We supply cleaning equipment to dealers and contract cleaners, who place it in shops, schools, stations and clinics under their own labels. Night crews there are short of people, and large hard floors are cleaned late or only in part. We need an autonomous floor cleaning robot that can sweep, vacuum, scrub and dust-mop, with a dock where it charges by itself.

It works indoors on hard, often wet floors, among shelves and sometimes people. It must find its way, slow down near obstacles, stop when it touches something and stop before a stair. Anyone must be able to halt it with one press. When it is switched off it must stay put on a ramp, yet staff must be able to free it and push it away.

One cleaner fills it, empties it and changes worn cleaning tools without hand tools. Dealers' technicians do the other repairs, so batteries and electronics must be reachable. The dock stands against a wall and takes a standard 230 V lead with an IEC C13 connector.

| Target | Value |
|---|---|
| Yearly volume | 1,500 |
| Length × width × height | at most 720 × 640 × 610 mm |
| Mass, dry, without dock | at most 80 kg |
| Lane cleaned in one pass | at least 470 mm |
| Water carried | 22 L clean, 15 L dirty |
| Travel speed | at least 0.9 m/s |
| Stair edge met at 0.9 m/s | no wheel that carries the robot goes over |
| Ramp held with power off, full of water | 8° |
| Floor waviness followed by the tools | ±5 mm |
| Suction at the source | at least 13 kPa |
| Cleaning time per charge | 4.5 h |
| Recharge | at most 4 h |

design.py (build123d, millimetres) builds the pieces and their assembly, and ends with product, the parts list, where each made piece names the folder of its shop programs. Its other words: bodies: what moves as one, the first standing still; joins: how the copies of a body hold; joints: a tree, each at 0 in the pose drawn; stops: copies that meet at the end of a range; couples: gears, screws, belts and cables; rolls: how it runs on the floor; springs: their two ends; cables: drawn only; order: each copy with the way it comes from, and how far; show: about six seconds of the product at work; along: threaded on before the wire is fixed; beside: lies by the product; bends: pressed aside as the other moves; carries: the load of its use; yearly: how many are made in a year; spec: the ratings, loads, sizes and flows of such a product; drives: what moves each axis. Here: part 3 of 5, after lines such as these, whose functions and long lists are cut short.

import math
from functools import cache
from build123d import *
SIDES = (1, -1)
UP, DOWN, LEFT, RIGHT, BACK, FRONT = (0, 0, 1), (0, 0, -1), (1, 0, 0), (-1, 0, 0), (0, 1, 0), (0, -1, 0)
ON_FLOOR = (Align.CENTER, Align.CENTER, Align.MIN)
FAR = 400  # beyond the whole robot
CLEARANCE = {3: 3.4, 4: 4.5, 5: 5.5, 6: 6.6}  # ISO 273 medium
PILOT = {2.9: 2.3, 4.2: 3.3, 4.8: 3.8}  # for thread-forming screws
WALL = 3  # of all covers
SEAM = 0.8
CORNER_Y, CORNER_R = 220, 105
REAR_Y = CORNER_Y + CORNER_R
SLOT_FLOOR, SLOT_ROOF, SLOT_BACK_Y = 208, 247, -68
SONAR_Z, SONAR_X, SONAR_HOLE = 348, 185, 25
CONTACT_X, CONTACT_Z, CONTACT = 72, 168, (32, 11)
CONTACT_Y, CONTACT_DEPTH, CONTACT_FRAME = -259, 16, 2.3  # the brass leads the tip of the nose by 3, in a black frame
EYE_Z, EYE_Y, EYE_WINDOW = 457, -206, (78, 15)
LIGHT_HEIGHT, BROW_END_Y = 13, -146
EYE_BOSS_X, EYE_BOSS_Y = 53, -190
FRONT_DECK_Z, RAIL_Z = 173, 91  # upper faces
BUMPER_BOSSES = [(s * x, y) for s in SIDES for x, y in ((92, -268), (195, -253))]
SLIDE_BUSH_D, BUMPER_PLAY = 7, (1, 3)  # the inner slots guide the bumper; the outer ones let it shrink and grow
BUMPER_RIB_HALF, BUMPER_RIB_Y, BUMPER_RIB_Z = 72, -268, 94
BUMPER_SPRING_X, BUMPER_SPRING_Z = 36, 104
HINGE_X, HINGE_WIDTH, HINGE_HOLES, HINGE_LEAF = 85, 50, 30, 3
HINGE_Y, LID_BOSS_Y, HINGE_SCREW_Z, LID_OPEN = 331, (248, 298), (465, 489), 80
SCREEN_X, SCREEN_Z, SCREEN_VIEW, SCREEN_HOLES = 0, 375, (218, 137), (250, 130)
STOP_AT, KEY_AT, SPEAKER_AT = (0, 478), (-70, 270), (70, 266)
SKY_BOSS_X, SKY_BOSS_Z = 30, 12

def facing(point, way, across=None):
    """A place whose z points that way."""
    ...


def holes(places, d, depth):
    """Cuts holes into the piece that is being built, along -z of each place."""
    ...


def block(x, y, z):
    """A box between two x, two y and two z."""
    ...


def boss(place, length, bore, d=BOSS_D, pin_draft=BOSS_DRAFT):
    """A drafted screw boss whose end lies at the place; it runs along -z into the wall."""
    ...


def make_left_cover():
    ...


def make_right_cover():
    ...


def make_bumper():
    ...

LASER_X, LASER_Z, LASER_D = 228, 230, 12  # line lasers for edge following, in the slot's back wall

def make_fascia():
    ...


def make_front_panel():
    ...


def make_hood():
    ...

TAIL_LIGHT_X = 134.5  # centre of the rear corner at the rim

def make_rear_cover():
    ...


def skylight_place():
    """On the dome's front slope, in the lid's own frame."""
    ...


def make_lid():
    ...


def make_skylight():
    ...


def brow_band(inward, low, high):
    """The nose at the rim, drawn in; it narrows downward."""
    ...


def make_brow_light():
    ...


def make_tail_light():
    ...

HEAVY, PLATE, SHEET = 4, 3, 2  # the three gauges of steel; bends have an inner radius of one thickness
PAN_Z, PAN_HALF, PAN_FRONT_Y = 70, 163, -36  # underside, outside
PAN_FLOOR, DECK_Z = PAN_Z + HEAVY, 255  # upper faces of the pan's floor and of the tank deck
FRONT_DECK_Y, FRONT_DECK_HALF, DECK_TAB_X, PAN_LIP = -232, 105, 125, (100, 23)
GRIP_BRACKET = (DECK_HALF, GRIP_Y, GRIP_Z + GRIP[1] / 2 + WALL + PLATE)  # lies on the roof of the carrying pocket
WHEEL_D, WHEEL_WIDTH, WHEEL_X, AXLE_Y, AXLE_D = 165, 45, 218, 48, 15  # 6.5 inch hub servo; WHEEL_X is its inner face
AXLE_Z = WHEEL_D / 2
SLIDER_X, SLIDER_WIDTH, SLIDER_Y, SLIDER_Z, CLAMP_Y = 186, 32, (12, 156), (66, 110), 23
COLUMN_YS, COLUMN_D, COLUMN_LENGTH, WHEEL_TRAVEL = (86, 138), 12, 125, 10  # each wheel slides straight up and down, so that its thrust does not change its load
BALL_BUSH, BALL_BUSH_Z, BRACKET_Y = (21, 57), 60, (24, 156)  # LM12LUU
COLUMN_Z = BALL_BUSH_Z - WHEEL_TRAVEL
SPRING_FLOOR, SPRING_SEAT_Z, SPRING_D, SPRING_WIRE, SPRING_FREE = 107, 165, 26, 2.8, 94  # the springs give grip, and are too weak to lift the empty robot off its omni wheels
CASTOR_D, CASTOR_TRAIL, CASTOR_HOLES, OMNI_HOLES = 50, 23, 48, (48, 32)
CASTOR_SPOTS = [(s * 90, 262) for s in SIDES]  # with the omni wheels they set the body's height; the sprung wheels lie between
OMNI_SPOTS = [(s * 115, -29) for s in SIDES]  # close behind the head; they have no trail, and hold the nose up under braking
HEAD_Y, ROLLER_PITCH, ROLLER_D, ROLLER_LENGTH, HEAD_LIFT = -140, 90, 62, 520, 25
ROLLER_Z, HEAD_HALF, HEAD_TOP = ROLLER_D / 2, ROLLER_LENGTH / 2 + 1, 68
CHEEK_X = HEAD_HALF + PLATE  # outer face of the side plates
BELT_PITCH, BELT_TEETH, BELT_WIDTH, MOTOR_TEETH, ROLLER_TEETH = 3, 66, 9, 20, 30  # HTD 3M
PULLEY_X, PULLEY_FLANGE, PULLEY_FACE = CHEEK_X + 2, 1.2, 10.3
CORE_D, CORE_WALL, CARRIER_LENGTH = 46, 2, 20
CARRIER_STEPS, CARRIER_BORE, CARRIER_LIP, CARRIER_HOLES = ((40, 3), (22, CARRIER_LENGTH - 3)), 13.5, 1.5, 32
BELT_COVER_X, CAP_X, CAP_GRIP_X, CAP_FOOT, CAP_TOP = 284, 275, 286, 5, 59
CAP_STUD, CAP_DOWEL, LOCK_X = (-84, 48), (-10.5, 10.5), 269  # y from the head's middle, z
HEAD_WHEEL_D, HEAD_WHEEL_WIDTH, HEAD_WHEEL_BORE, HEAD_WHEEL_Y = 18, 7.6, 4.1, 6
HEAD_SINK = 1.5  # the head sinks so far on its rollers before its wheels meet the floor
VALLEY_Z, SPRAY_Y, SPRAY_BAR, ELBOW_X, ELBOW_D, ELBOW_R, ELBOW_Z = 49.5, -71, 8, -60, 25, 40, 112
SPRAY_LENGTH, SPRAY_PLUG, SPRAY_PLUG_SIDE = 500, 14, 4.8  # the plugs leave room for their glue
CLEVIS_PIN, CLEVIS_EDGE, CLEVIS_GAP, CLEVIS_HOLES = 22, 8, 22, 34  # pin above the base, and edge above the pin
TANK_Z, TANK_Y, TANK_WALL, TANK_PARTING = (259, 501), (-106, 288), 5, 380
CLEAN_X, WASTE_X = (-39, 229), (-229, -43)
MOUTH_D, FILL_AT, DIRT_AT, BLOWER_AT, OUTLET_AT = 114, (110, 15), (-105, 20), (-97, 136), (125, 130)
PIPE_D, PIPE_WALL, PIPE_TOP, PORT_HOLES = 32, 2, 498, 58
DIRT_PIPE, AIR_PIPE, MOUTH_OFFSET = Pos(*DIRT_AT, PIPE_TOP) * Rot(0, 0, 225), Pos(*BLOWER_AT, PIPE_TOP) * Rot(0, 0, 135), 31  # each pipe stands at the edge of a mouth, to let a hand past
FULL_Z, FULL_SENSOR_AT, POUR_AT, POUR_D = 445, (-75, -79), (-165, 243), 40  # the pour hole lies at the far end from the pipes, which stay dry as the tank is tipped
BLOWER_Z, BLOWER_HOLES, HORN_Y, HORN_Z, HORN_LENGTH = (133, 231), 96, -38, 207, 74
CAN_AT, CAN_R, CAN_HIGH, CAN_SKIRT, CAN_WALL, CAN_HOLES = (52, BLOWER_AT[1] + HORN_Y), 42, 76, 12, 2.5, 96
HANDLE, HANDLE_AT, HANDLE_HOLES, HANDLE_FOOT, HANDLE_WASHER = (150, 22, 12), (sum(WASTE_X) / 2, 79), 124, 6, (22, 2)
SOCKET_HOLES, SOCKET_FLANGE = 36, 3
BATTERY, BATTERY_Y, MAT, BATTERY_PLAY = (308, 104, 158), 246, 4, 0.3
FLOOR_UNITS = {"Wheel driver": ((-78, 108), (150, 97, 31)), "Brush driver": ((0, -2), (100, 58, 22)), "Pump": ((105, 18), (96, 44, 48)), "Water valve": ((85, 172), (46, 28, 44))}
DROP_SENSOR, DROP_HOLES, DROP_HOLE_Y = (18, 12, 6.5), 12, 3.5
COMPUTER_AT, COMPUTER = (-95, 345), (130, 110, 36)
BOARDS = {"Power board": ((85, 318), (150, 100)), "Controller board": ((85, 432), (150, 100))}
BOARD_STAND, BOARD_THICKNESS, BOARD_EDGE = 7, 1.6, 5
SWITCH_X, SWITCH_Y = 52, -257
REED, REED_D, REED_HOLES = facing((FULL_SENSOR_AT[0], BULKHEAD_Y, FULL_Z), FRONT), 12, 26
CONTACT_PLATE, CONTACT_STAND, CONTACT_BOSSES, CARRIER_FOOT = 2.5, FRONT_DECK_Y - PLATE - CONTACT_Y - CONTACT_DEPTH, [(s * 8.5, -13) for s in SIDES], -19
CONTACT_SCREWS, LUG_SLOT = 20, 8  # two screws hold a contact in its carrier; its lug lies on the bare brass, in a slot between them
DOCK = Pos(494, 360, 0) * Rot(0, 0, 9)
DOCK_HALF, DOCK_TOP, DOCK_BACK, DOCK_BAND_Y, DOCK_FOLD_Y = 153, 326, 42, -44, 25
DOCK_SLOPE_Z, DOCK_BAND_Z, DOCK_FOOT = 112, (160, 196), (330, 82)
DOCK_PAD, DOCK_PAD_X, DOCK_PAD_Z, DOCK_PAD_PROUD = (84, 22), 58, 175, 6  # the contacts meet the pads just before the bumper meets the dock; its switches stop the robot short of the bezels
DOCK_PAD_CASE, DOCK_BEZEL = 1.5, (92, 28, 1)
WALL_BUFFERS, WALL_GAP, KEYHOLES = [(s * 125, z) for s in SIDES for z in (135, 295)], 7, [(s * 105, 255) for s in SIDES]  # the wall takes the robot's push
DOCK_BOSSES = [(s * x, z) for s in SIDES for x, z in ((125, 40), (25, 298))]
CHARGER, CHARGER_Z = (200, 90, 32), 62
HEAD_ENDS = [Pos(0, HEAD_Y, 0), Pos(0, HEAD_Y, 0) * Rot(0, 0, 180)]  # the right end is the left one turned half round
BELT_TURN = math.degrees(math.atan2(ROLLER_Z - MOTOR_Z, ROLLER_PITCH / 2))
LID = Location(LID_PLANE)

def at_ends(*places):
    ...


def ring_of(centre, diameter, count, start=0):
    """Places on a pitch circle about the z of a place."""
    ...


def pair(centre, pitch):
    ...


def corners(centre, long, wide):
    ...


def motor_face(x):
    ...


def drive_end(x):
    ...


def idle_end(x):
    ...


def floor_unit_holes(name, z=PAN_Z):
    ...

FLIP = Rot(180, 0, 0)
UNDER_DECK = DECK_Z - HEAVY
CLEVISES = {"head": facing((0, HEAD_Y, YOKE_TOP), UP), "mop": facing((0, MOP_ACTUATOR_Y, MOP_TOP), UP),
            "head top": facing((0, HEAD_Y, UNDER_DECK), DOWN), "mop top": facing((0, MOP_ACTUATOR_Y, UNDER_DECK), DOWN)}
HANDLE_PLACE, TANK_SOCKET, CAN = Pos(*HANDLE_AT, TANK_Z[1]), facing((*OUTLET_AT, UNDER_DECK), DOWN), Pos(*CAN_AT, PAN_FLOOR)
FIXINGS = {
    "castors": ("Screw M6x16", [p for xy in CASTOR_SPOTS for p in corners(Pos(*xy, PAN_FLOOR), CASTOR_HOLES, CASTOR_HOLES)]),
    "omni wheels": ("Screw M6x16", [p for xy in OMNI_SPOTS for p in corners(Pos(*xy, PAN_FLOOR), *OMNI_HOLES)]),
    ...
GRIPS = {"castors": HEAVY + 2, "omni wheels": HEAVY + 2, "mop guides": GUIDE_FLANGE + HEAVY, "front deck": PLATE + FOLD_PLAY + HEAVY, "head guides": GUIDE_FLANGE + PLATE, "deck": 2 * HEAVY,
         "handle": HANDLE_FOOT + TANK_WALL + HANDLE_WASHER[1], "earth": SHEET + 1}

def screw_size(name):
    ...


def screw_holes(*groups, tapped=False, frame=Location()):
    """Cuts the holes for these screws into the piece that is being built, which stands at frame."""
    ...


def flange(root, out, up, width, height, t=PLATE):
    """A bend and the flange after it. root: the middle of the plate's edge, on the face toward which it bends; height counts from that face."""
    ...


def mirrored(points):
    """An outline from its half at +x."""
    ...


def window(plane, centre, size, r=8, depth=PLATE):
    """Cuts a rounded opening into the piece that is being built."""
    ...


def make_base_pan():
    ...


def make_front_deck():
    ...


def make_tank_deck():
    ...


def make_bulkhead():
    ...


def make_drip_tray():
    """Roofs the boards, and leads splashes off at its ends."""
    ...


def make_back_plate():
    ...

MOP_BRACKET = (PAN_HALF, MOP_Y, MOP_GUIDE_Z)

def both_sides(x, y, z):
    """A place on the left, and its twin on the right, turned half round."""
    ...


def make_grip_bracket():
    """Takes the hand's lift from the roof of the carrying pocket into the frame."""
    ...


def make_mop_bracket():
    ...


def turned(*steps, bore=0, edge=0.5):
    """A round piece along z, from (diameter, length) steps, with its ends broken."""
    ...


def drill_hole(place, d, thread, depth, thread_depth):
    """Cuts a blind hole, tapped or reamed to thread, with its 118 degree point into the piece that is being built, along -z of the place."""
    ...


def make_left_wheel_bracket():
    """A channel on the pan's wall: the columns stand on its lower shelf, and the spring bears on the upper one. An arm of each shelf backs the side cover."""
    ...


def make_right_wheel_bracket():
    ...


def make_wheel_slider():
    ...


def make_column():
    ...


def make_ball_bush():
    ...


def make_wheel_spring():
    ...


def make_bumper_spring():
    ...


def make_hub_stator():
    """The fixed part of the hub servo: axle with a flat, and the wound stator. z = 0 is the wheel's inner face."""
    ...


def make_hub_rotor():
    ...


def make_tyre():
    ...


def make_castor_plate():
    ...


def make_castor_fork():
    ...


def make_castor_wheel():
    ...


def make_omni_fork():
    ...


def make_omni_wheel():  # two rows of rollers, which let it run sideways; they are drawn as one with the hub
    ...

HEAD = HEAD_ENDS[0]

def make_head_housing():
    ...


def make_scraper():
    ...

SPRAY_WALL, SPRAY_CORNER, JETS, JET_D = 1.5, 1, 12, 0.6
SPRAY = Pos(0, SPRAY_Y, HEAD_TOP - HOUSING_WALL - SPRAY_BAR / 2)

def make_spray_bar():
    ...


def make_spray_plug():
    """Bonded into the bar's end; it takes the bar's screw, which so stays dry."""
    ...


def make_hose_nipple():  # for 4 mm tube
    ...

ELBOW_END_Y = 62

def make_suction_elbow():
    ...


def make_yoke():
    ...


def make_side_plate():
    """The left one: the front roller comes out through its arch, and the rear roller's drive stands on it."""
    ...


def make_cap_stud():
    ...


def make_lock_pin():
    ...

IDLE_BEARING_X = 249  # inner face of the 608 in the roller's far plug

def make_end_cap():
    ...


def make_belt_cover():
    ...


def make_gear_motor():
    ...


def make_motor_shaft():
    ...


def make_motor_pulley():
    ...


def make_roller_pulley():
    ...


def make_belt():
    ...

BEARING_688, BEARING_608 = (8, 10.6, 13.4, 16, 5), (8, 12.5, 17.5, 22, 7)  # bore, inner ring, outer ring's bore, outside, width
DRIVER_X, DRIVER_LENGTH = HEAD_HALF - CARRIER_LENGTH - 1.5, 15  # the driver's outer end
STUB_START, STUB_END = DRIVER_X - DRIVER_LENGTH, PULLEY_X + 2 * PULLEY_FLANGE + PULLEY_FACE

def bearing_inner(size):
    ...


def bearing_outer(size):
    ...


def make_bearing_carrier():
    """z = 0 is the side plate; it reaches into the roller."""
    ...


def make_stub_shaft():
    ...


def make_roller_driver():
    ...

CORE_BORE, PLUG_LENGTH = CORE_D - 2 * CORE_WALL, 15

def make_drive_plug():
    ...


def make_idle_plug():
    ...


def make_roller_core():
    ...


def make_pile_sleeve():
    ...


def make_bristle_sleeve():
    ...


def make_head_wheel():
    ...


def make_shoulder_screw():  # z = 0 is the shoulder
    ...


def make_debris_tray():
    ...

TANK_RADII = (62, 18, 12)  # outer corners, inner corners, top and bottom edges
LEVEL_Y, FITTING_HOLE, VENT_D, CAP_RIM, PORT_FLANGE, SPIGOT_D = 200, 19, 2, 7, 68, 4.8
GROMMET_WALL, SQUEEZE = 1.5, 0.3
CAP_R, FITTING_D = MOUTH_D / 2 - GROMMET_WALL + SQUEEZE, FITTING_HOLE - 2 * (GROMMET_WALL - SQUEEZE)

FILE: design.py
PUSH_FIT, STRETCH, STRAINER_DROP, CAGE_SOCKET = 0.08, 1.07, 70, 10  # STRETCH: of rubber that grips a pipe
CAP_HIGH, HOOD_WALL, HOOD_HIGH, HOOD_WIDE, CAGE_PITCH = 17, 2, 15, 42, 48
CAGE, CAGE_LENGTH, BALL_D, BALL_SEAT = AIR_PIPE * Pos(CAGE_PITCH, 0, -2) * FLIP, 64, 32, 24
BALL = CAGE * Pos(0, 0, CAGE_LENGTH - 2 - BALL_D / 2)
BALL_RISE = round(CAGE_LENGTH - CAGE_SOCKET - 4 - BALL_D / 2 - math.sqrt(BALL_D ** 2 - BALL_SEAT ** 2) / 2, 2)
MOUTHS = [Pos(*FILL_AT, TANK_Z[1]), *(pipe * Pos(MOUTH_OFFSET, 0, TANK_Z[1] - PIPE_TOP) for pipe in (DIRT_PIPE, AIR_PIPE))]
LEVEL_SENSOR, OUTLET = Pos(FILL_AT[0], LEVEL_Y, TANK_Z[1]), Pos(*OUTLET_AT, TANK_Z[0]) * FLIP
FULL_SENSOR, POUR = Pos(*FULL_SENSOR_AT, TANK_Z[1]), Pos(*POUR_AT, TANK_Z[1])
CLEAN_OPENINGS = [(MOUTHS[0], MOUTH_D), (LEVEL_SENSOR, FITTING_HOLE), (OUTLET, FITTING_HOLE), (LEVEL_SENSOR * Pos(0, -90, 0), VENT_D)]
WASTE_OPENINGS = [*((mouth, MOUTH_D) for mouth in MOUTHS[1:]), (FULL_SENSOR, FITTING_HOLE), (POUR, POUR_D), *((place, CLEARANCE[6]) for place in pair(HANDLE_PLACE, HANDLE_HOLES)),
                  *((Pos(*xy, TANK_Z[0]) * FLIP, PIPE_D) for xy in (DIRT_AT, BLOWER_AT))]


def tank_body(span, wall):
    """A tank between two x, drawn in by wall; it narrows 1 degree each way from the parting."""
    outer = max(span, key=abs)
    with BuildSketch(Plane.XY.offset(TANK_PARTING)) as plan:
        with Locations((sum(span) / 2, sum(TANK_Y) / 2)):
            Rectangle(span[1] - span[0] - 2 * wall, TANK_Y[1] - TANK_Y[0] - 2 * wall)
        near, far = plan.vertices().group_by(lambda v: -abs(v.X - outer))[::-1]
        fillet(near, TANK_RADII[0] - wall)
        fillet([v for v in plan.vertices() if any((Vector(v) - Vector(w)).length < 1e-3 for w in far)], TANK_RADII[1] - wall)
    with BuildPart() as body:
        extrude(plan.sketch, amount=TANK_Z[1] - wall - TANK_PARTING, taper=1)
        extrude(Face(plan.sketch.wire()).rotate(Axis((0, sum(TANK_Y) / 2, TANK_PARTING), LEFT), 180), amount=TANK_PARTING - TANK_Z[0] - wall, taper=1)
        levels = body.edges().group_by(Axis.Z)
        fillet(levels[0] + levels[-1], TANK_RADII[2] - wall)
    return body.part


def tank(span, openings):
    with BuildPart() as vessel:
        add(tank_body(span, 0))
        add(tank_body(span, TANK_WALL), mode=Mode.SUBTRACT)
        for place, d in openings:
            holes([place], d, TANK_WALL + 1)
    return vessel.part


def make_clean_tank():  # 22 L
    return tank(CLEAN_X, CLEAN_OPENINGS)


def make_waste_tank():  # 15 L to the brim. At 12.3 its magnet float stops pump and blower; at 13 the ball shuts the air off, 28 under the pipes' mouths
    return tank(WASTE_X, WASTE_OPENINGS)


def make_standpipe():
    with BuildPart() as pipe:
        add(turned((PIPE_D, PIPE_TOP - TANK_Z[0]), bore=PIPE_D - 2 * PIPE_WALL, edge=0))
    return pipe.part


def make_tank_cap():
    """A flat-topped bung with a rim to lift it by; z = 0 lies on the mouth's seal."""
    r = CAP_R
    with BuildPart() as cap:
        with BuildSketch(Plane.XZ) as half:
            Polygon((0, CAP_HIGH - 2.2), (r - 2.8, CAP_HIGH - 2.2), (r - 2.3, -10), (r - 1, -10), (r - 0.15, -8), (r, 0), (r + CAP_RIM, 0), (r + CAP_RIM - 0.1, 2.2), (r - 0.3, 2.2),
                    (r - 0.6, CAP_HIGH), (0, CAP_HIGH), align=None)
            fillet(half.vertices().group_by(Axis.Y)[-1].sort_by(Axis.X)[-1], 3)
        revolve(axis=Axis.Z)
    return cap.part


def make_strainer():
    """A basket that hangs on the dirty standpipe, under the cap; z = 0 is the pipe's top. Its mesh is drawn as a plain wall"""
    with BuildPart() as basket:
        with Locations((MOUTH_OFFSET, 0, -STRAINER_DROP)):
            add(turned((102, STRAINER_DROP + 3), edge=1))
        holes([Pos(MOUTH_OFFSET, 0, 3)], 100, STRAINER_DROP + 2)
        with Locations((0, 0, -STRAINER_DROP)):
            add(turned((PIPE_D + 2.4, STRAINER_DROP + 1.5), edge=0))
        holes([Location()], PIPE_D + 0.4, STRAINER_DROP)
        holes([FLIP], PIPE_D - 2 * PIPE_WALL, 2)
    return basket.part


def hood_body(wall):
    with BuildPart() as body:
        with BuildSketch():
            with Locations((CAGE_PITCH / 2, 0)):
                SlotCenterToCenter(CAGE_PITCH, HOOD_WIDE - 2 * wall)
        extrude(amount=HOOD_HIGH - wall, taper=1)
        fillet(body.edges().group_by(Axis.Z)[-1], 4 - wall)
    return body.part


def make_air_hood():
    """Welded onto the air bridge: air rises through the float's seat, and turns down into the blower's standpipe."""
    with BuildPart() as hood:
        add(hood_body(0))
        add(hood_body(HOOD_WALL), mode=Mode.SUBTRACT)
    return hood.part


def make_air_bridge():
    """Its tapered socket is pushed onto the standpipe, whose top is z = 0; the float's cage hangs on its spigot."""
    r, socket, spigot = PIPE_D / 2, 15, CAGE_SOCKET + 2
    with BuildPart() as bridge:
        with BuildSketch():
            with Locations((CAGE_PITCH / 2, 0)):
                SlotCenterToCenter(CAGE_PITCH, HOOD_WIDE)
        extrude(amount=HOOD_WALL)
        with BuildSketch(Plane.XY.offset(HOOD_WALL)):  # a tongue locates the hood for welding
            with Locations((CAGE_PITCH / 2, 0)):
                SlotCenterToCenter(CAGE_PITCH, HOOD_WIDE - 2 * HOOD_WALL - 0.3)
                SlotCenterToCenter(CAGE_PITCH, HOOD_WIDE - 4 * HOOD_WALL, mode=Mode.SUBTRACT)
        extrude(amount=1.5)
        with Locations(FLIP):
            Cone(r + 2.4, r + 2.2, socket, align=ON_FLOOR)
            Cone(r - 0.05, r + 0.09, socket, align=ON_FLOOR, mode=Mode.SUBTRACT)
        with Locations(Pos(CAGE_PITCH, 0, 0) * FLIP):
            Cone(r, r - 0.15, spigot, align=ON_FLOOR)
            Cone(r - 2.3, r - 2.15, spigot, align=ON_FLOOR, mode=Mode.SUBTRACT)
        holes([Pos(0, 0, HOOD_WALL)], PIPE_D - 2 * PIPE_WALL, HOOD_WALL)
        holes([Pos(CAGE_PITCH, 0, HOOD_WALL)], PIPE_D - 4.6, HOOD_WALL)
    return bridge.part


def make_float_valve():
    """Hangs from its socket at z = 0; rising water lifts the ball onto the seat under that socket."""
    with BuildPart() as cage:
        add(turned((42, CAGE_LENGTH), edge=1))
        holes([FLIP], PIPE_D / STRETCH, CAGE_SOCKET)
        holes([FLIP], BALL_SEAT, CAGE_SOCKET + 2)
        holes([Pos(0, 0, CAGE_LENGTH - 2)], BALL_D + 1, CAGE_LENGTH - CAGE_SOCKET - 4)
        with Locations((0, 0, CAGE_SOCKET + 6)):
            with PolarLocations(18, 4):
                Box(14, 18, CAGE_LENGTH - CAGE_SOCKET - 10, align=ON_FLOOR, mode=Mode.SUBTRACT)
    return cage.part


def make_float_ball():
    with BuildPart() as ball:
        Sphere(BALL_D / 2)
    return ball.part


def make_magnet_float():
    """Pushed up into its grommet, whose top is z = 0. Its magnet, 11 from the reed switch on the bulkhead, holds that shut until the tank is full or taken out."""
    through, high = TANK_WALL + 2 * GROMMET_WALL, 18
    drop = TANK_Z[1] + GROMMET_WALL - FULL_Z + high / 2
    with BuildPart() as sensor:
        with Locations((0, 0, -drop)):
            add(turned((36, high), (6, drop - high - through - 2), (24, 2), (FITTING_D, through), (FITTING_D + 1, 1.5), edge=1))
    return sensor.part


def make_reed_switch():
    with BuildPart() as switch:
        with BuildSketch():
            SlotOverall(REED_HOLES + 10, 16)
        extrude(amount=3)
        with Locations((0, 0, -PLATE - 3)):
            add(turned((REED_D, PLATE + 17), edge=0.5))
        holes(pair(Pos(0, 0, 3), REED_HOLES), CLEARANCE[3], 3)
    return switch.part


def make_pour_plug():
    """z = 0 is the tank's outer face."""
    with BuildPart() as plug:
        with Locations((0, 0, -8)):
            add(turned((POUR_D + 2 * SQUEEZE, 8), (POUR_D + 8, 3), edge=1))
        add(block((-10, 10), (-2, 2), (3, 12)))
    return plug.part


def make_tank_handle():
    """A steel-cored strap, which rises out of its end caps when it is lifted."""
    long, wide, high = HANDLE
    with BuildPart() as handle:
        with BuildSketch():
            with GridLocations(HANDLE_HOLES, 0, 2, 1):
                RectangleRounded(long - HANDLE_HOLES, wide, 4)
        extrude(amount=HANDLE_FOOT + 4)
        with BuildSketch(Plane.XZ):
            end = HANDLE_HOLES / 2 - 10
            with BuildLine():
                ThreePointArc((-end, 6), (0, high), (end, 6))
                Line((end, 6), (end, 2))
                ThreePointArc((end, 2), (0, high - 4), (-end, 2))
                Line((-end, 2), (-end, 6))
            make_face()
        extrude(amount=wide / 2 - 2, both=True)
        with Locations(*pair(Pos(0, 0, HANDLE_FOOT + 4), HANDLE_HOLES)):
            CounterBoreHole(CLEARANCE[6] / 2, 6, 4)
    return handle.part


def make_deck_port():
    """Carries air through the deck; z = 0 is the deck's underside. Its nose locates the face seal and stays under the tank; a 25 mm hose fits its tail."""
    nose_r, tail_r = PIPE_D / 2 - PIPE_WALL - 0.15, ELBOW_D / 2
    with BuildPart() as port:
        with BuildSketch(Plane.XZ):
            Polygon((nose_r, 0), (nose_r - 0.1, 6), (nose_r - 0.6, 6.5), (nose_r - 2.2, 6.5), (tail_r - 2, -2), (tail_r - 1.7, -26), (tail_r - 0.25, -26), (tail_r, -2.2),
                    (PORT_FLANGE / 2 - 0.1, -2.2), (PORT_FLANGE / 2, 0), align=None)
        revolve(axis=Axis.Z)
        for spot in ring_of(Pos(0, 0, -9.6) * FLIP, PORT_HOLES, 3):
            add(boss(spot, 8.6, 1, 6.2, 0))
            with Locations(spot * FLIP):
                Cone(PILOT[2.9] / 2 + 0.05, PILOT[2.9] / 2 - 0.06, 10.6, align=ON_FLOOR, mode=Mode.SUBTRACT)
    return port.part


SEAL_THICKNESS, BLOWER_NECK = 6, UNDER_DECK - 2.2 - 4  # each seal is squeezed to 4


def make_port_seal():
    with BuildPart() as seal:
        add(turned((48, SEAL_THICKNESS), bore=27, edge=0))  # it hugs the port's nose
    return seal.part


def make_blower():
    low, high = BLOWER_Z
    with BuildPart() as blower:
        with Locations((0, 0, low)):
            add(turned((84, 50), (112, high - low - 50), (44, BLOWER_NECK - high), edge=1))
        holes([Pos(0, 0, BLOWER_NECK)], ELBOW_D + 2, 26)
        holes(ring_of(Pos(0, 0, high), BLOWER_HOLES, 3, 60), 4, 10)
        with Locations(facing((0, HORN_Y, HORN_Z), LEFT)):  # all working air leaves by the horn
            Cylinder(PIPE_D / 2, HORN_LENGTH, align=ON_FLOOR)
            Cylinder(PIPE_D / 2 - 2, HORN_LENGTH, align=ON_FLOOR, mode=Mode.SUBTRACT)
        with Locations((0, 0, low + 38)):  # the motor's own fan draws dry air in at its end, and blows it out at its side
            with PolarLocations(41, 12):
                Box(6, 10, 12, mode=Mode.SUBTRACT)
        holes(ring_of(Pos(0, 0, low) * FLIP, 50, 8), 14, 3)
    return blower.part


def make_blower_mount():
    with BuildPart() as mount:
        with Locations((0, 0, -7)):
            add(turned((4, 7), (15, UNDER_DECK - BLOWER_Z[1]), edge=0))
        holes([Pos(0, 0, UNDER_DECK - BLOWER_Z[1])], 4, 7)
    return mount.part


CAN_SPIGOT, CAN_FLANGE_R, EXHAUST_D, EXHAUST_R = 20, CAN_HOLES / 2 + 5, 40, 32


def make_silencer():
    """A can whose open end hangs through the pan's floor, which is z = 0."""
    r, w, pipe, top = CAN_R, CAN_WALL, PIPE_D / 2, CAN_HIGH + CAN_SPIGOT
    with BuildPart() as can:
        with BuildSketch(Plane.XZ):
            Polygon((r - w, -CAN_SKIRT), (r - 0.2, -CAN_SKIRT), (r, 0), (CAN_FLANGE_R, 0), (CAN_FLANGE_R - 0.1, w), (r - 0.1, w), (r - 1, CAN_HIGH), (pipe, CAN_HIGH), (pipe - 0.25, top),
                    (pipe - 2.4, top), (pipe - 2.1, CAN_HIGH - w), (r - w - 1, CAN_HIGH - w), align=None)
        revolve(axis=Axis.Z)
        holes([CAN.inverse() * p for p in FIXINGS["silencer"][1]], CLEARANCE[4], w)
    return can.part


def make_silencer_foam():
    with BuildPart() as foam:
        add(turned((80, 60), bore=44, edge=0))
    return foam.part


def make_exhaust_pad():
    with BuildPart() as pad:
        add(turned((82, 20), edge=0))
    return pad.part

def make_exhaust_elbow():
    """From the blower's horn down onto the silencer."""
    start = BLOWER_AT[0] + HORN_LENGTH - CAN_SPIGOT - CAN_AT[0]
    with BuildPart() as elbow:
        with BuildLine(Plane.XZ) as way:
            FilletPolyline((0, PAN_FLOOR + CAN_HIGH + 1), (0, HORN_Z), (start, HORN_Z), radius=EXHAUST_R)
        with BuildSketch(Plane.XY.offset(PAN_FLOOR + CAN_HIGH + 1)):
            Circle(EXHAUST_D / 2)
            Circle(PIPE_D / STRETCH / 2, mode=Mode.SUBTRACT)
        sweep(path=way.line)
    return elbow.part


COUPLING_D = 12


def make_tank_outlet():
    """z = 0 lies on its grommet, and its barb just past it. Its valve opens only in the socket."""
    through = TANK_WALL + 2 * GROMMET_WALL
    with BuildPart() as outlet:
        with Locations((0, 0, -through - 1.5)):
            add(turned((FITTING_D + 1, 1.5), (FITTING_D, through), (24, 1.5), (COUPLING_D, 22), bore=3, edge=1))
    return outlet.part


def make_tank_socket():
    """Hangs under the deck, which is z = 0; its funnel finds the outlet as the tank is lowered."""
    with BuildPart() as socket:
        add(turned((SOCKET_HOLES + 12, SOCKET_FLANGE), (22, 20), (SPIGOT_D, 14), bore=3, edge=0.4))
        holes([FLIP], COUPLING_D + 0.1, 20)
        Cone(9.5, COUPLING_D / 2, 5, align=ON_FLOOR, mode=Mode.SUBTRACT)
        holes(pair(Pos(0, 0, SOCKET_FLANGE), SOCKET_HOLES), CLEARANCE[4], SOCKET_FLANGE)
    return socket.part


def make_level_sensor():
    """z = 0 lies on its grommet; its float is at the foot of the stem."""
    with BuildPart() as sensor:
        with Locations((0, 0, -234)):
            add(turned((14, 18), (6, 206), (FITTING_D, 10), (24, 4), edge=0.5))
    return sensor.part


def floor_unit(name):
    """The foot of a unit on the pan's floor, with its two tapped holes."""
    (x, y), (long, wide, _) = FLOOR_UNITS[name]
    with BuildPart() as foot:
        Box(long, wide, 8, align=ON_FLOOR)
        holes([Pos(-x, -y, 0) * p for p in floor_unit_holes(name, 0)], 4, 7)
    return foot.part


def make_pump():
    long, wide, high = FLOOR_UNITS["Pump"][1]
    with BuildPart() as pump:
        add(floor_unit("Pump"))
        with Locations((14 - long / 2, 0, 8)):
            Box(28, wide - 4, high - 8, align=ON_FLOOR)
            with GridLocations(0, 18, 1, 2):
                Cylinder(SPIGOT_D / 2, high + 2, align=ON_FLOOR)
        with Locations(facing((28 - long / 2, 0, 25), LEFT)):
            Cylinder(18, long - 30, align=ON_FLOOR)
    return pump.part


def make_water_valve():
    long, wide, high = FLOOR_UNITS["Water valve"][1]
    with BuildPart() as valve:
        add(floor_unit("Water valve"))
        Box(22, 22, high, align=ON_FLOOR)
        with Locations(facing((0, 0, 14), LEFT)):
            Cylinder(SPIGOT_D / 2, long)
    return valve.part


# ---------------------------------------------------------------- electrics and sensors
def driver_box(name):
    long, wide, high = FLOOR_UNITS[name][1]
    with BuildPart() as box:
        add(floor_unit(name))
        Box(long - 26, wide, high, align=ON_FLOOR)
        with Locations((0, 0, high)):
            with GridLocations(8, 0, (long - 36) // 8, 1):  # cooling fins
                Box(4, wide - 24, 8, mode=Mode.SUBTRACT)
            with GridLocations(0, wide - 8, 1, 2):  # terminal rows
                Box(long - 40, 8, 16, mode=Mode.SUBTRACT)
    return box.part


def make_battery():
    with BuildPart() as pack:
        Box(*BATTERY, align=ON_FLOOR)
        fillet(pack.edges().filter_by(Axis.Y), 5)
        with Locations((90, -BATTERY[1] / 2, BATTERY[2] - 30)):
            Box(36, 16, 18)  # power socket
    return pack.part


SOCKETS, SOCKET_PITCH = {"speaker": (7, 5), "screen": (13, 6), "sky camera": (13, 6), "lidar": (13, 6), "depth camera": (13, 6), "CAN": (11, 7)}, 20  # the four in the middle are USB


def socket_x(name):
    return SOCKET_PITCH * (list(SOCKETS).index(name) - (len(SOCKETS) - 1) / 2)


def make_computer():
    with BuildPart() as box:
        Box(*COMPUTER, align=ON_FLOOR)
        with Locations((0, 0, COMPUTER[2])):
            with GridLocations(8, 0, 15, 1):
                Box(4, COMPUTER[1], 16, mode=Mode.SUBTRACT)
        for name, (wide, high) in SOCKETS.items():
            with Locations((socket_x(name), COMPUTER[1] / 2, 14)):
                Box(wide, 16, high, mode=Mode.SUBTRACT)
        holes(corners(FLIP, 100, 75), 4, 9)
    return box.part


def board(name):
    long, wide = BOARDS[name][1]
    with BuildPart() as card:
        Box(long, wide, BOARD_THICKNESS, align=ON_FLOOR)
        holes(corners(Pos(0, 0, BOARD_THICKNESS), long - 2 * BOARD_EDGE, wide - 2 * BOARD_EDGE), 3.2, BOARD_THICKNESS)
    return card.part


def make_power_board():
    return board("Power board")


def make_controller_board():
    return board("Controller board")


def make_lidar():
    base = SLOT_FLOOR - WALL - 1 - FRONT_DECK_Z
    with BuildPart() as lidar:
        add(turned((60, base), edge=1))
        with Locations((0, 0, base)):
            Cone(24.5, 21.5, SLOT_ROOF - SLOT_FLOOR + 1.5, align=ON_FLOOR)
        fillet(lidar.edges().sort_by(Axis.Z)[-1], 2)
        with Locations((0, 0, base + 6)):  # windows between the pillars of its guard
            with PolarLocations(24, 6):
                Box(7, 14, SLOT_ROOF - SLOT_FLOOR - 9, align=ON_FLOOR, mode=Mode.SUBTRACT)
        holes(ring_of(FLIP, 40, 3, 90), 3, 8)
    return lidar.part


SONAR_D, SLEEVE_FLANGE, SLEEVE_SEAT = 22.5, 28.5, 0.1


def make_sonar_sleeve():
    with BuildPart() as sleeve:
        with Locations((0, 0, -9)):
            add(turned((SONAR_HOLE + 0.5, 9 + SLEEVE_SEAT), (SLEEVE_FLANGE, 1), bore=SONAR_D - 0.5, edge=0))
    return sleeve.part


def make_sonar():
    with BuildPart() as sonar:
        with Locations((0, 0, -18)):
            add(turned((SONAR_D, 19.6), edge=1))
    return sonar.part


def lens_places(camera):
    return [camera * Pos(x, 0, EYE_BOSS_Y - EYE_Y - 0.2) for x in (-28, 0, 28)]


def make_depth_camera():
    """z = 0 lies on the hood's bosses."""
    deep = EYE_BOSS_Y - EYE_Y - 2.6
    with BuildPart() as camera:
        with BuildSketch(Plane.XY.offset(-10)):
            RectangleRounded(90, 25, 8)
        extrude(amount=deep + 10)
        with BuildSketch(Plane.XY.offset(deep)):
            SlotOverall(EYE_WINDOW[0] - 0.8, EYE_WINDOW[1] - 0.8)
        extrude(amount=2.4)
        with BuildSketch():
            SlotOverall(2 * EYE_BOSS_X + 9, 9)
        extrude(amount=-2)
        holes(pair(Location(), 2 * EYE_BOSS_X), CLEARANCE[3], 2)
        holes(lens_places(Location()), 10, 1.5)
    return camera.part


def make_camera_lens():
    with BuildPart() as lens:
        add(turned((9.9, 1.2), edge=0.4))
    return lens.part


def make_sky_camera():
    with BuildPart() as camera:
        with BuildSketch():
            RectangleRounded(2 * SKY_BOSS_X + 9, 22, 4)
        extrude(amount=-2)
        add(turned((14, 10), edge=0.5))
        with Locations((0, 0, -5)):
            Box(30, 22, 6)
        holes(pair(Location(), 2 * SKY_BOSS_X), CLEARANCE[3], 2)
    return camera.part


def make_line_laser():
    with BuildPart() as laser:
        with Locations((0, 0, -22)):
            add(turned((LASER_D - 0.05, 22.5), edge=0.5))
    return laser.part


def make_drop_sensor():
    wide, deep, high = DROP_SENSOR
    with BuildPart() as sensor:
        with BuildSketch(Plane.YZ):
            Polygon((deep / 2, 0), (deep / 2, high), (2 - deep / 2, high), (-deep / 2, 5), (5 - deep / 2, 0), align=None)
        extrude(amount=wide / 2, both=True)
        holes(pair(Pos(0, DROP_HOLE_Y, 0) * FLIP, DROP_HOLES), 3, 6)
        holes([facing((0, 2.5 - deep / 2, 2.5), (0, -1, -1))], 4, 1)
    return sensor.part


CONTACT_HOLE, CONTACT_HOLES = (9, 6.5), [FLIP, *pair(FLIP, CONTACT_SCREWS)]


def make_contact_carrier():
    """Frames a contact, whose back is z = 0, and stands on the front deck's steel, which takes the docking push."""
    wide, high, foot = CONTACT[0] + 2 * CONTACT_FRAME, CONTACT[1] + 2 * CONTACT_FRAME, CARRIER_FOOT
    with BuildPart() as carrier:
        with BuildSketch():
            Rectangle(wide, high)
        extrude(amount=CONTACT_DEPTH - 4.5, taper=0.7)
        with BuildSketch():
            Rectangle(CONTACT[0] + 0.3, CONTACT[1] + 0.3)
        extrude(amount=CONTACT_DEPTH, taper=-0.6, mode=Mode.SUBTRACT)
        add(block((-wide / 2, wide / 2), (foot, high / 2), (-CONTACT_PLATE, 0)))
        with BuildSketch(Plane.XY.offset(-CONTACT_PLATE)):
            with Locations(*((s * (wide / 2 - 1.8), foot / 2 - 0.5) for s in SIDES)):
                Rectangle(2.4, -foot - 2)
        extrude(amount=CONTACT_PLATE - CONTACT_STAND, taper=0.7)
        for xy in CONTACT_BOSSES:
            add(boss(Pos(*xy, -CONTACT_STAND) * FLIP, CONTACT_STAND - 1, PILOT[4.2]))
        holes([Pos(*xy, 0) for xy in CONTACT_BOSSES], PILOT[4.2] - 0.1, CONTACT_PLATE)
        holes(pair(Location(), CONTACT_SCREWS), CLEARANCE[3], CONTACT_PLATE)
        with BuildSketch():  # open toward the foot, for the lug and its lead
            with Locations((0, foot)):
                SlotCenterToCenter(-2 * foot, LUG_SLOT, rotation=90)
        extrude(amount=-CONTACT_PLATE, mode=Mode.SUBTRACT)
    return carrier.part


def make_charge_contact():
    """z = 0 is its back."""
    with BuildPart() as contact:
        Box(*CONTACT, CONTACT_DEPTH, align=ON_FLOOR)
        for place in CONTACT_HOLES:
            drill_hole(place, 2.5, 3, *CONTACT_HOLE)
    return contact.part


def make_ring_terminal(d):
    with BuildPart() as lug:
        add(turned((d + 4, 1), bore=d + 0.2, edge=0))
        add(block((-2, 2), (d, 14), (0, 1)))
    return lug.part


def make_bumper_switch():
    with BuildPart() as switch:
        Box(20, 11, 7, align=ON_FLOOR)
        holes(pair(Pos(0, 0, 7), 12), 3.2, 7)
    return switch.part


def make_switch_lever():
    tip = BUMPER_RIB_Y - SWITCH_Y + 0.5
    with BuildPart() as lever:
        with BuildSketch(Plane.XY.offset(3.4)):
            Polygon((9, -5.5), (6, -5.5), (6, -5.8), (-18, tip + 0.3), (-18, tip), (6, -6.1), (9, -6.1), align=None)
        extrude(amount=3.4)
    return lever.part


def make_screen():  # 10.1 inch; z = 0 is its glass
    with BuildPart() as screen:
        with BuildSketch():
            RectangleRounded(236, 150, 4)
        extrude(amount=-11)
        with BuildSketch(Plane.XY.offset(-8)):
            with GridLocations(0, SCREEN_HOLES[1], 1, 2):
                SlotOverall(SCREEN_HOLES[0] + 9, 9)
        extrude(amount=-2)
        holes(corners(Location(), *SCREEN_HOLES), CLEARANCE[3], 11)
    return screen.part


def panel_switch(hole, *front):
    """z = 0 is the panel's outer face."""
    with BuildPart() as switch:
        with Locations((0, 0, -28)):
            add(turned((hole - 1.5, 16), (hole, 12), *front, edge=1))
    return switch.part


def make_stop_button():
    return panel_switch(16, (22, 3), (14, 5), (30, 9))


def make_key_switch():
    with BuildPart() as switch:
        add(panel_switch(19, (23, 3)))
        add(block((-1, 1), (-4, 4), (0, 3)), mode=Mode.SUBTRACT)
    return switch.part


def make_main_switch():  # z = 0 is the drip tray's upper face
    with BuildPart() as switch:
        with Locations((0, 0, -SHEET)):
            Box(22, 30, 40, align=(Align.CENTER, Align.CENTER, Align.MAX))
            add(turned((16, 10), (12, 4), (6, 14), edge=0.5))
    return switch.part


def make_speaker():
    with BuildPart() as speaker:
        with Locations((0, 0, -12)):
            add(turned((20, 8), (40, 4), edge=0.5))
        holes([Location()], 34, 2)
    return speaker.part


def make_brow_lamps():
    low = -LIGHT_HEIGHT + 2.5
    with BuildPart() as strip:
        add(brow_band(6, low, low + 1.6))
        add(block((-FAR, FAR), (-FAR, BROW_END_Y - 16), (-20, 0)), mode=Mode.INTERSECT)
        add(brow_band(14, low - 1, low + 3), mode=Mode.SUBTRACT)
    return strip.part


def make_tail_lamps():
    with BuildPart() as strip:
        with BuildSketch(Plane.XZ):
            with Locations((CORNER_R - 5, 2.5)):
                Rectangle(5, 1.6, align=(Align.CENTER, Align.MIN))
        revolve(axis=Axis.Z, revolution_arc=86)
    return strip.part


HINGE_AXIS, HINGE_R = LID * Pos(0, HINGE_Y, -HINGE_LEAF / 2), 5


def make_hinge_base():
    axis = HINGE_AXIS.position
    with BuildPart() as leaf:
        add(block((-HINGE_WIDTH / 2, HINGE_WIDTH / 2), (REAR_Y, REAR_Y + HINGE_LEAF), (HINGE_SCREW_Z[0] - 8, axis.Z - HINGE_R - 0.5)))
        for s in SIDES:
            add(block((s * 10.2, s * HINGE_WIDTH / 2), (REAR_Y + 1.5, axis.Y), (axis.Z - 10, axis.Z)))
            with Locations(facing((s * 10.2, axis.Y, axis.Z), (s, 0, 0))):
                Cylinder(HINGE_R, HINGE_WIDTH / 2 - 10.2, align=ON_FLOOR)
        with Locations(facing(axis, LEFT)):
            Cylinder(2.5, HINGE_WIDTH)
        screw_holes("hinges", frame=Pos(HINGE_X, 0, 0))
    return leaf.part


def make_hinge_leaf():  # in the lid's frame
    with BuildPart() as leaf:
        add(block((-HINGE_WIDTH / 2, HINGE_WIDTH / 2), (LID_BOSS_Y[0] - 8, HINGE_Y - HINGE_R - 2), (-HINGE_LEAF, 0)))
        add(block((-10, 10), (LID_BOSS_Y[1], HINGE_Y), (-HINGE_LEAF, 0)))
        with Locations(facing((0, HINGE_Y, -HINGE_LEAF / 2), LEFT)):
            Cylinder(HINGE_R, 20)
            Cylinder(2.5, 22, mode=Mode.SUBTRACT)
        screw_holes("lid leaves", frame=LID * Pos(HINGE_X, 0, 0))
    return leaf.part


# ---------------------------------------------------------------- dock
def dock_body(wall):
    front, low, top = DOCK_BAND_Y + wall, 2 * SHEET + 0.2 + wall, DOCK_TOP - wall
    back, rise = DOCK_BACK + wall, 1.6
    with BuildPart() as body:
        with BuildSketch(Plane.YZ):
            Polygon((back, low), (back, top), (front, top - rise), (front, DOCK_BAND_Z[0] + 0.4 * wall), (wall, DOCK_SLOPE_Z + 0.4 * wall), (wall, low + rise / 2), align=None)
        extrude(amount=FAR, both=True)
        with BuildSketch():
            Polygon(*mirrored([(DOCK_HALF - wall - rise, front), (DOCK_HALF - wall, back)]), align=None)
        extrude(amount=FAR, mode=Mode.INTERSECT)
        with BuildPart(mode=Mode.SUBTRACT):  # the fold that the lidar recognises
            with BuildSketch():
                reach = DOCK_HALF - 8
                Polygon((0, DOCK_FOLD_Y + 1.1 * wall), (-2 * reach, 2 * DOCK_BAND_Y - DOCK_FOLD_Y + 1.1 * wall), (2 * reach, 2 * DOCK_BAND_Y - DOCK_FOLD_Y + 1.1 * wall), align=None)
            extrude(amount=FAR)
            with BuildSketch(Plane.YZ):
                shelf = DOCK_BAND_Z[1] - wall
                Polygon((2 * DOCK_BAND_Y, shelf - rise / 2), (back, shelf + rise), (back, FAR), (2 * DOCK_BAND_Y, FAR), align=None)
            extrude(amount=FAR, both=True, mode=Mode.INTERSECT)
    return body.part


def dock_pad_places():
    return [facing((s * DOCK_PAD_X, DOCK_BAND_Y, DOCK_PAD_Z), FRONT) for s in SIDES]


INLET, INLET_PLACE = (27.4, 19.8), facing((0.2 - DOCK_HALF, 18, 150), RIGHT, UP)  # cut-out of an IEC 60320 C14 inlet, in the far flank


def inlet_window():
    with BuildPart() as opening:
        with BuildSketch(Plane(INLET_PLACE).offset(-WALL - 2)):
            RectangleRounded(*INLET, 1)
        extrude(amount=30)
    return opening.part


def make_dock_shell():
    with BuildPart() as shell:
        add(dock_body(0))
        fillet([e for e in shell.edges() if min(abs(v.X) for v in e.vertices()) > DOCK_HALF - 3 and e.center().Y < DOCK_BACK - 1 and e.bounding_box().size.Z > 30], 2.5)
        bosses = [boss(facing((x, DOCK_BACK, z), BACK), 41, PILOT[4.8], 8.4) for x, z in DOCK_BOSSES]
        add(dock_body(WALL).cut(*bosses), mode=Mode.SUBTRACT)
        with BuildSketch(*(Plane(p) for p in dock_pad_places())):
            RectangleRounded(*(v + 2 * DOCK_PAD_CASE + 0.2 for v in DOCK_PAD), 3.1)
        extrude(amount=-WALL, mode=Mode.SUBTRACT)
        add(inlet_window(), mode=Mode.SUBTRACT)
    return shell.part


def make_dock_foot():
    with BuildPart() as foot:
        with BuildSketch() as plan:
            half, edge, start = DOCK_FOOT[0] / 2, DOCK_HALF - 2, DOCK_BACK - SHEET
            Polygon(*mirrored([(half, -DOCK_FOOT[1]), (half, DOCK_BACK + 8), (edge + 3, DOCK_BACK + 8), (edge + 3, start - 3), (edge, start - 3), (edge, start)]), align=None)
            fillet(plan.vertices().group_by(Axis.Y)[0], 18)
            fillet(plan.vertices().group_by(Axis.Y)[-1], 3)
        extrude(amount=SHEET)
        add(flange((0, start, SHEET), BACK, UP, 2 * edge, DOCK_TOP - 2 * SHEET, SHEET))
        with BuildSketch(Plane.XZ.offset(-DOCK_BACK)):  # it hangs on two screws in the wall
            with Locations(*KEYHOLES):
                Circle(4.75)
                with Locations((0, 7)):
                    SlotCenterToCenter(14, 5, rotation=90)
        extrude(amount=-SHEET, mode=Mode.SUBTRACT)
        for z in range(220, 281, 15):
            window(Plane.XZ.offset(-DOCK_BACK), (0, z), (160, 5), 2)
        for s in SIDES:  # air comes in beside the charger
            for x in (112, 126, 140):
                window(Plane.XZ.offset(-DOCK_BACK), (s * x, 85), (5, 60), 2)
        screw_holes("dock shell", "charger", "earth", frame=DOCK)
    return foot.part


def make_dock_pad_case():
    """Its bezel bears on the shell from outside, and keeps the pad in."""
    with BuildPart() as case:
        with BuildSketch():
            RectangleRounded(*DOCK_BEZEL[:2], 3)
        extrude(amount=DOCK_BEZEL[2])
        with BuildSketch():
            RectangleRounded(*(v + 2 * DOCK_PAD_CASE for v in DOCK_PAD), 3)
        extrude(amount=-21)
        add(dock_pad_body(0.1), mode=Mode.SUBTRACT)
    return case.part


def dock_pad_body(grow):
    with BuildPart() as pad:
        with BuildSketch(Plane.XY.offset(DOCK_PAD_PROUD)):
            RectangleRounded(*(v + 2 * grow for v in DOCK_PAD), 2 + grow)
        extrude(amount=-DOCK_PAD_PROUD - 8)
        with BuildSketch(Plane.XY.offset(-8)):
            RectangleRounded(*(v + 1.4 + 2 * grow for v in DOCK_PAD), 2.7 + grow)
        extrude(amount=-2)
    return pad.part


def make_dock_pad():  # its springs and the room for its travel are left out
    return dock_pad_body(0)


def make_charger():
    with BuildPart() as charger:
        Box(*CHARGER, align=(Align.CENTER, Align.CENTER, Align.MAX))
        with Locations((0, 0, -CHARGER[2])):
            with GridLocations(10, 0, 18, 1):
                Box(5, CHARGER[1], 8, mode=Mode.SUBTRACT)
        holes(corners(Location(), 150, 50), 4, 9)
    return charger.part


def make_mains_inlet():
    with BuildPart() as inlet:
        Box(INLET[0] + 3, INLET[1] + 3, 3, align=ON_FLOOR)
        with BuildSketch():
            RectangleRounded(INLET[0], INLET[1] + PUSH_FIT, 1)
        extrude(amount=-14.5)
        with Locations((0, 0, -3)):
            Box(24, 16, 14, mode=Mode.SUBTRACT)
    return inlet.part


# ---------------------------------------------------------------- standard parts
def hex_socket(top, across_flats, depth):
    with BuildPart() as key:
        with BuildSketch(Plane.XY.offset(top)):
            RegularPolygon(across_flats / 2, 6, major_radius=False)
        extrude(amount=-depth)
    return key.part


BUTTON_HEADS = {3: (5.7, 1.65, 2), 4: (7.6, 2.2, 2.5), 5: (9.5, 2.75, 3), 6: (10.5, 3.3, 4)}  # ISO 7380: across, high, key
PAN_HEADS = {2.9: (5.5, 2.4), 4.2: (8, 3.4), 4.8: (9.1, 4)}


@cache
def make_screw(name):
    d, length = screw_size(name)
    with BuildPart() as screw:
        with BuildSketch(Plane.XZ):
            if name.startswith("Tapping"):
                wide, high = PAN_HEADS[d]
                Polygon((0, -length), (0.1 * d, -length), (d / 2, 0.8 * d - length), (d / 2, 0), (wide / 2, 0), (wide / 2, 0.58 * high), (0.32 * wide, high), (0, high), align=None)
            else:
                wide, high, key = (10, 6, 5) if name.startswith("Cap") else BUTTON_HEADS[d]
                crown = [(wide / 2, high)] if name.startswith("Cap") else [(wide / 2, 0.15 * high), (0.42 * wide, 0.55 * high), (0.26 * wide, high)]
                Polygon((0, -length), (0.39 * d, -length), (d / 2, 0.12 * d - length), (d / 2, 0), (wide / 2, 0), *crown, (0, high), align=None)
        revolve(axis=Axis.Z)
        if name.startswith("Tapping"):
            with Locations(Pos(0, 0, high), Pos(0, 0, high) * Rot(0, 0, 90)):
                Box(wide / 2, d / 5, high, mode=Mode.SUBTRACT)
        else:
            add(hex_socket(high, key, 0.6 * high), mode=Mode.SUBTRACT)
    return screw.part


def make_nut(d, across_flats, high):
    with BuildPart() as nut:
        add(hex_socket(high, across_flats, high))
        holes([Pos(0, 0, high)], d, high)
    return nut.part


LOCK_NUTS = {4: (7, 3.2, 5), 5: (8, 4.7, 6.2), 6: (10, 5.2, 7)}  # ISO 10511: across flats, height of the hexagon, overall


def make_lock_nut(d):
    across_flats, hexagon, high = LOCK_NUTS[d]
    with BuildPart() as nut:
        add(make_nut(d, across_flats, hexagon))
        with Locations((0, 0, hexagon)):
            Cone(0.47 * across_flats, 0.4 * across_flats, high - hexagon, align=ON_FLOOR)
        holes([Pos(0, 0, high)], d, high)
    return nut.part


def make_set_screw():
    with BuildPart() as screw:
        with Locations(FLIP):
            add(turned((6, 10), edge=0.5))
        add(hex_socket(0, 3, 3.9), mode=Mode.SUBTRACT)
    return screw.part


def make_dowel(d, length):
    with BuildPart() as dowel:
        add(turned((d, length), edge=d / 10))
    return dowel.part


def rubber_foot(high):
    with BuildPart() as foot:
        Cone(8.4, 10, high, align=(Align.CENTER, Align.CENTER, Align.MAX))
    return foot.part


def ring(*steps, bore=0):
    """A plain bought ring, bush or pin."""
    with BuildPart() as part:
        add(turned(*steps, bore=bore, edge=0))
    return part.part


def make_grommet(hole, panel):
    w = GROMMET_WALL
    with BuildPart() as grommet:
        with Locations((0, 0, -w)):
            add(turned((hole + 2 * w, w), (hole, panel), (hole + 2 * w, w), bore=hole - 2 * w, edge=0.5))
    return grommet.part


def make_e_clip():  # DIN 6799 5
    outer, bore, thickness, gap = 11, 5, 0.7, 4.1
    with BuildPart() as clip:
        add(turned((outer, thickness), bore=bore, edge=0))
        add(block((0, outer), (-gap / 2, gap / 2), (0, thickness)), mode=Mode.SUBTRACT)
    return clip.part


def make_bump_stop():
    with BuildPart() as stop:
        with Locations(FLIP):
            add(turned((19, SPRING_SEAT_Z - SPRING_FLOOR - WHEEL_TRAVEL), edge=2))
        holes([Location()], 6, 12)
    return stop.part


# ---------------------------------------------------------------- assembly
def screw_places(name):
    return [place for screw, places in FIXINGS.values() if screw == name for place in places]


def nut_places(d):
    return [place * Pos(0, 0, -grip) * FLIP for group, grip in GRIPS.items() if screw_size(FIXINGS[group][0])[0] == d for place in FIXINGS[group][1]]


def outward(x, y, z):
    """A place on each side of the robot, whose z points away from the middle."""
    return [facing((s * x, y, z), (s, 0, 0), (0, -s, 0)) for s in SIDES]


def belt_frame(end):
    return end * Rot(0, 0, BELT_TURN)


def floor_place(name):
    return Pos(*FLOOR_UNITS[name][0], PAN_FLOOR)


CASTORS = [Pos(*xy, PAN_Z) for xy in CASTOR_SPOTS]
OMNIS = [Pos(*xy, PAN_Z) for xy in OMNI_SPOTS]
CASTOR_AXLE, OMNI_AXLE = ((0, trail, CASTOR_D / 2 - PAN_Z) for trail in (CASTOR_TRAIL, 0))
EYES = [Pos((place * Pos(0, 0, CLEVIS_PIN)).position) for place in CLEVISES.values()]  # head, mop, head top, mop top
HEAD_WHEELS = at_ends(facing((CHEEK_X, HEAD_WHEEL_Y, HEAD_WHEEL_D / 2 + HEAD_SINK), LEFT))
ROLLERS = at_ends(drive_end(0))  # microfibre, nylon
CARRIER_BEARINGS = at_ends(drive_end(HEAD_HALF - BEARING_688[4]), drive_end(HEAD_HALF - CARRIER_LENGTH + CARRIER_LIP))
TAIL_LIGHTS = [LID * Pos(s * TAIL_LIGHT_X, CORNER_Y, -LIGHT_HEIGHT - SEAM) * Rot(0, 0, 46 - 45 * s) for s in SIDES]
TANK_FEET = [Pos(x, y, DECK_Z) * FLIP for low, high in (CLEAN_X, WASTE_X) for x in (low + 44, high - 44) for y in (TANK_Y[0] + 44, TANK_Y[1] - 54)]
STOP_PLACE, KEY_PLACE, SPEAKER_PLACE = (facing((x, REAR_Y, z), BACK) for x, z in (STOP_AT, KEY_AT, SPEAKER_AT))
CUFF_LENGTH = 30
CUFFS = [facing((ELBOW_X, HEAD_Y + ELBOW_END_Y - CUFF_LENGTH / 2, ELBOW_Z), BACK), facing((*DIRT_AT, UNDER_DECK - 11), DOWN)]
PIN_GRIP = CLEVIS_GAP + 2 * SHEET + 0.3

if __name__ == "__main__":
    assembly = Compound(children=[
        Location() * make_left_cover(),  # Left cover-1
        Location() * make_right_cover(),  # Right cover-1
        Location() * make_bumper(),  # Bumper-1
        Location() * make_fascia(),  # Fascia-1
        Location() * make_front_panel(),  # Front panel-1
        Location() * make_hood(),  # Hood-1
        Location() * make_rear_cover(),  # Rear cover-1
        LID * make_lid(),  # Lid-1
        LID * make_brow_light(),  # Brow light-1
        LID * make_brow_lamps(),  # Brow lamps-1
        LID * skylight_place() * Pos(0, 0, -2.6) * make_skylight(),  # Skylight-1
        *[p * make_tail_light() for p in TAIL_LIGHTS],  # Tail light
        *[p * Rot(0, 0, 1) * make_tail_lamps() for p in TAIL_LIGHTS],  # Tail lamps
        *[Pos(s * HINGE_X, 0, 0) * make_hinge_base() for s in SIDES],  # Hinge base
        *[LID * Pos(s * HINGE_X, 0, 0) * make_hinge_leaf() for s in SIDES],  # Hinge leaf

        Location() * make_base_pan(),  # Base pan-1
        Location() * make_front_deck(),  # Front deck-1
        Location() * make_tank_deck(),  # Tank deck-1
        Location() * make_bulkhead(),  # Bulkhead-1
        Location() * make_back_plate(),  # Back plate-1
        *[p * make_grip_bracket() for p in both_sides(*GRIP_BRACKET)],  # Grip bracket
        Location() * make_drip_tray(),  # Drip tray-1
        *[p * make_mop_bracket() for p in both_sides(*MOP_BRACKET)],  # Mop bracket
        *[facing((s * BUMPER_SPRING_X, FRONT_DECK_Y - PLATE, BUMPER_SPRING_Z), FRONT) * make_bumper_spring() for s in SIDES],  # Bumper spring
        *[Pos(x, y, RAIL_Z - PLATE - 1.7) * ring((16, 1.4), (SLIDE_BUSH_D, PLATE + 0.3), bore=4.3) for x, y in BUMPER_BOSSES],  # Slide bush

        Location() * make_left_wheel_bracket(),  # Left wheel bracket-1
        Location() * make_right_wheel_bracket(),  # Right wheel bracket-1
        *[Pos(s * SLIDER_X, y, COLUMN_Z) * make_column() for s in SIDES for y in COLUMN_YS],  # Column
        *[Pos(s * SLIDER_X, y, BALL_BUSH_Z) * make_ball_bush() for s in SIDES for y in COLUMN_YS],  # Ball bush
        *[Pos(s * SLIDER_X, 0, 0) * make_wheel_slider() for s in SIDES],  # Wheel slider
        *[facing((s * SLIDER_X, AXLE_Y, SLIDER_Z[0]), DOWN) * make_set_screw() for s in SIDES],  # Set screw
        *[p * make_hub_stator() for p in outward(WHEEL_X, AXLE_Y, AXLE_Z)],  # Hub stator
        *[p * make_hub_rotor() for p in outward(WHEEL_X, AXLE_Y, AXLE_Z)],  # Hub rotor
        *[p * make_tyre() for p in outward(WHEEL_X, AXLE_Y, AXLE_Z)],  # Tyre
        *[Pos(s * SLIDER_X, AXLE_Y, SPRING_FLOOR) * make_wheel_spring() for s in SIDES],  # Wheel spring
        *[Pos(s * SLIDER_X, AXLE_Y, SPRING_SEAT_Z) * make_bump_stop() for s in SIDES],  # Bump stop
        *[p * make_castor_plate() for p in CASTORS],  # Castor plate
        *[p * make_castor_fork() for p in CASTORS],  # Castor fork
        *[p * facing(CASTOR_AXLE, LEFT) * make_castor_wheel() for p in CASTORS],  # Castor wheel
        *[p * make_omni_fork() for p in OMNIS],  # Omni fork
        *[p * facing(OMNI_AXLE, LEFT) * make_omni_wheel() for p in OMNIS],  # Omni wheel

        HEAD * make_head_housing(),  # Head housing-1
        HEAD * make_scraper(),  # Scraper-1
        HEAD * make_yoke(),  # Yoke-1
        HEAD * Pos(ELBOW_X, 0, 0) * make_suction_elbow(),  # Suction elbow-1
        SPRAY * make_spray_bar(),  # Spray bar-1
        *[SPRAY * p * make_spray_plug() for p in pair(Pos(0, 0, (SPRAY_BAR - SPRAY_PLUG_SIDE) / 2 - SPRAY_WALL), SPRAY_LENGTH - SPRAY_PLUG)],  # Spray plug
        Pos(0, SPRAY_Y, HEAD_TOP) * make_hose_nipple(),  # Hose nipple-1
        *[p * make_side_plate() for p in HEAD_ENDS],  # Side plate
        *[p * make_cap_stud() for p in at_ends(facing((CHEEK_X, *CAP_STUD), LEFT))],  # Cap stud
        *[p * make_dowel(5, 10) for p in at_ends(facing((HEAD_HALF, *CAP_DOWEL), LEFT))],  # Cap dowel
        *[p * make_end_cap() for p in HEAD_ENDS],  # End cap
        *[p * ring((7.97, 15), (8.04, 15)) for p in at_ends(idle_end(IDLE_BEARING_X - 1))],  # Idle pin
        *[p * make_lock_pin() for p in at_ends(Pos(LOCK_X, CAP_STUD[0], CAP_TOP))],  # Lock pin
        *[p * make_belt_cover() for p in HEAD_ENDS],  # Belt cover
        *[p * make_gear_motor() for p in at_ends(motor_face(HEAD_HALF))],  # Roller motor
        *[belt_frame(p) * make_motor_shaft() for p in at_ends(motor_face(HEAD_HALF))],  # Motor shaft
        *[belt_frame(p) * make_motor_pulley() for p in at_ends(motor_face(PULLEY_X))],  # Motor pulley
        *[belt_frame(p) * make_roller_pulley() for p in at_ends(drive_end(PULLEY_X))],  # Roller pulley

        *[belt_frame(p) * make_belt() for p in at_ends(motor_face(PULLEY_X + PULLEY_FLANGE + (PULLEY_FACE - BELT_WIDTH) / 2))],  # Belt
        *[p * FLIP * make_bearing_carrier() for p in at_ends(drive_end(HEAD_HALF))],  # Bearing carrier
        *[p * bearing_outer(BEARING_688) for p in CARRIER_BEARINGS],  # Drive bearing outer
        *[p * bearing_inner(BEARING_688) for p in CARRIER_BEARINGS],  # Drive bearing inner
        *[belt_frame(p) * make_stub_shaft() for p in at_ends(drive_end(STUB_START))],  # Stub shaft
        *[belt_frame(p) * FLIP * make_roller_driver() for p in at_ends(drive_end(DRIVER_X))],  # Roller driver
        *[belt_frame(p) * make_drive_plug() for p in at_ends(drive_end(STUB_START - 2.5))],  # Drive plug
        *[p * make_roller_core() for p in ROLLERS],  # Roller core
        ROLLERS[0] * make_pile_sleeve(),  # Microfibre sleeve-1
        ROLLERS[1] * make_bristle_sleeve(),  # Bristle sleeve-1
        *[p * make_idle_plug() for p in at_ends(idle_end(IDLE_BEARING_X + BEARING_608[4] - PLUG_LENGTH))[::-1]],  # Idle plug
        *[p * bearing_outer(BEARING_608) for p in at_ends(idle_end(IDLE_BEARING_X))[::-1]],  # Idle bearing outer
        *[p * bearing_inner(BEARING_608) for p in at_ends(idle_end(IDLE_BEARING_X))[::-1]],  # Idle bearing inner
        *[p * Pos(0, 0, 0.2) * make_head_wheel() for p in HEAD_WHEELS],  # Head wheel
        *[p * make_shoulder_screw() for p in HEAD_WHEELS],  # Shoulder screw
        Location() * make_debris_tray(),  # Debris tray-1
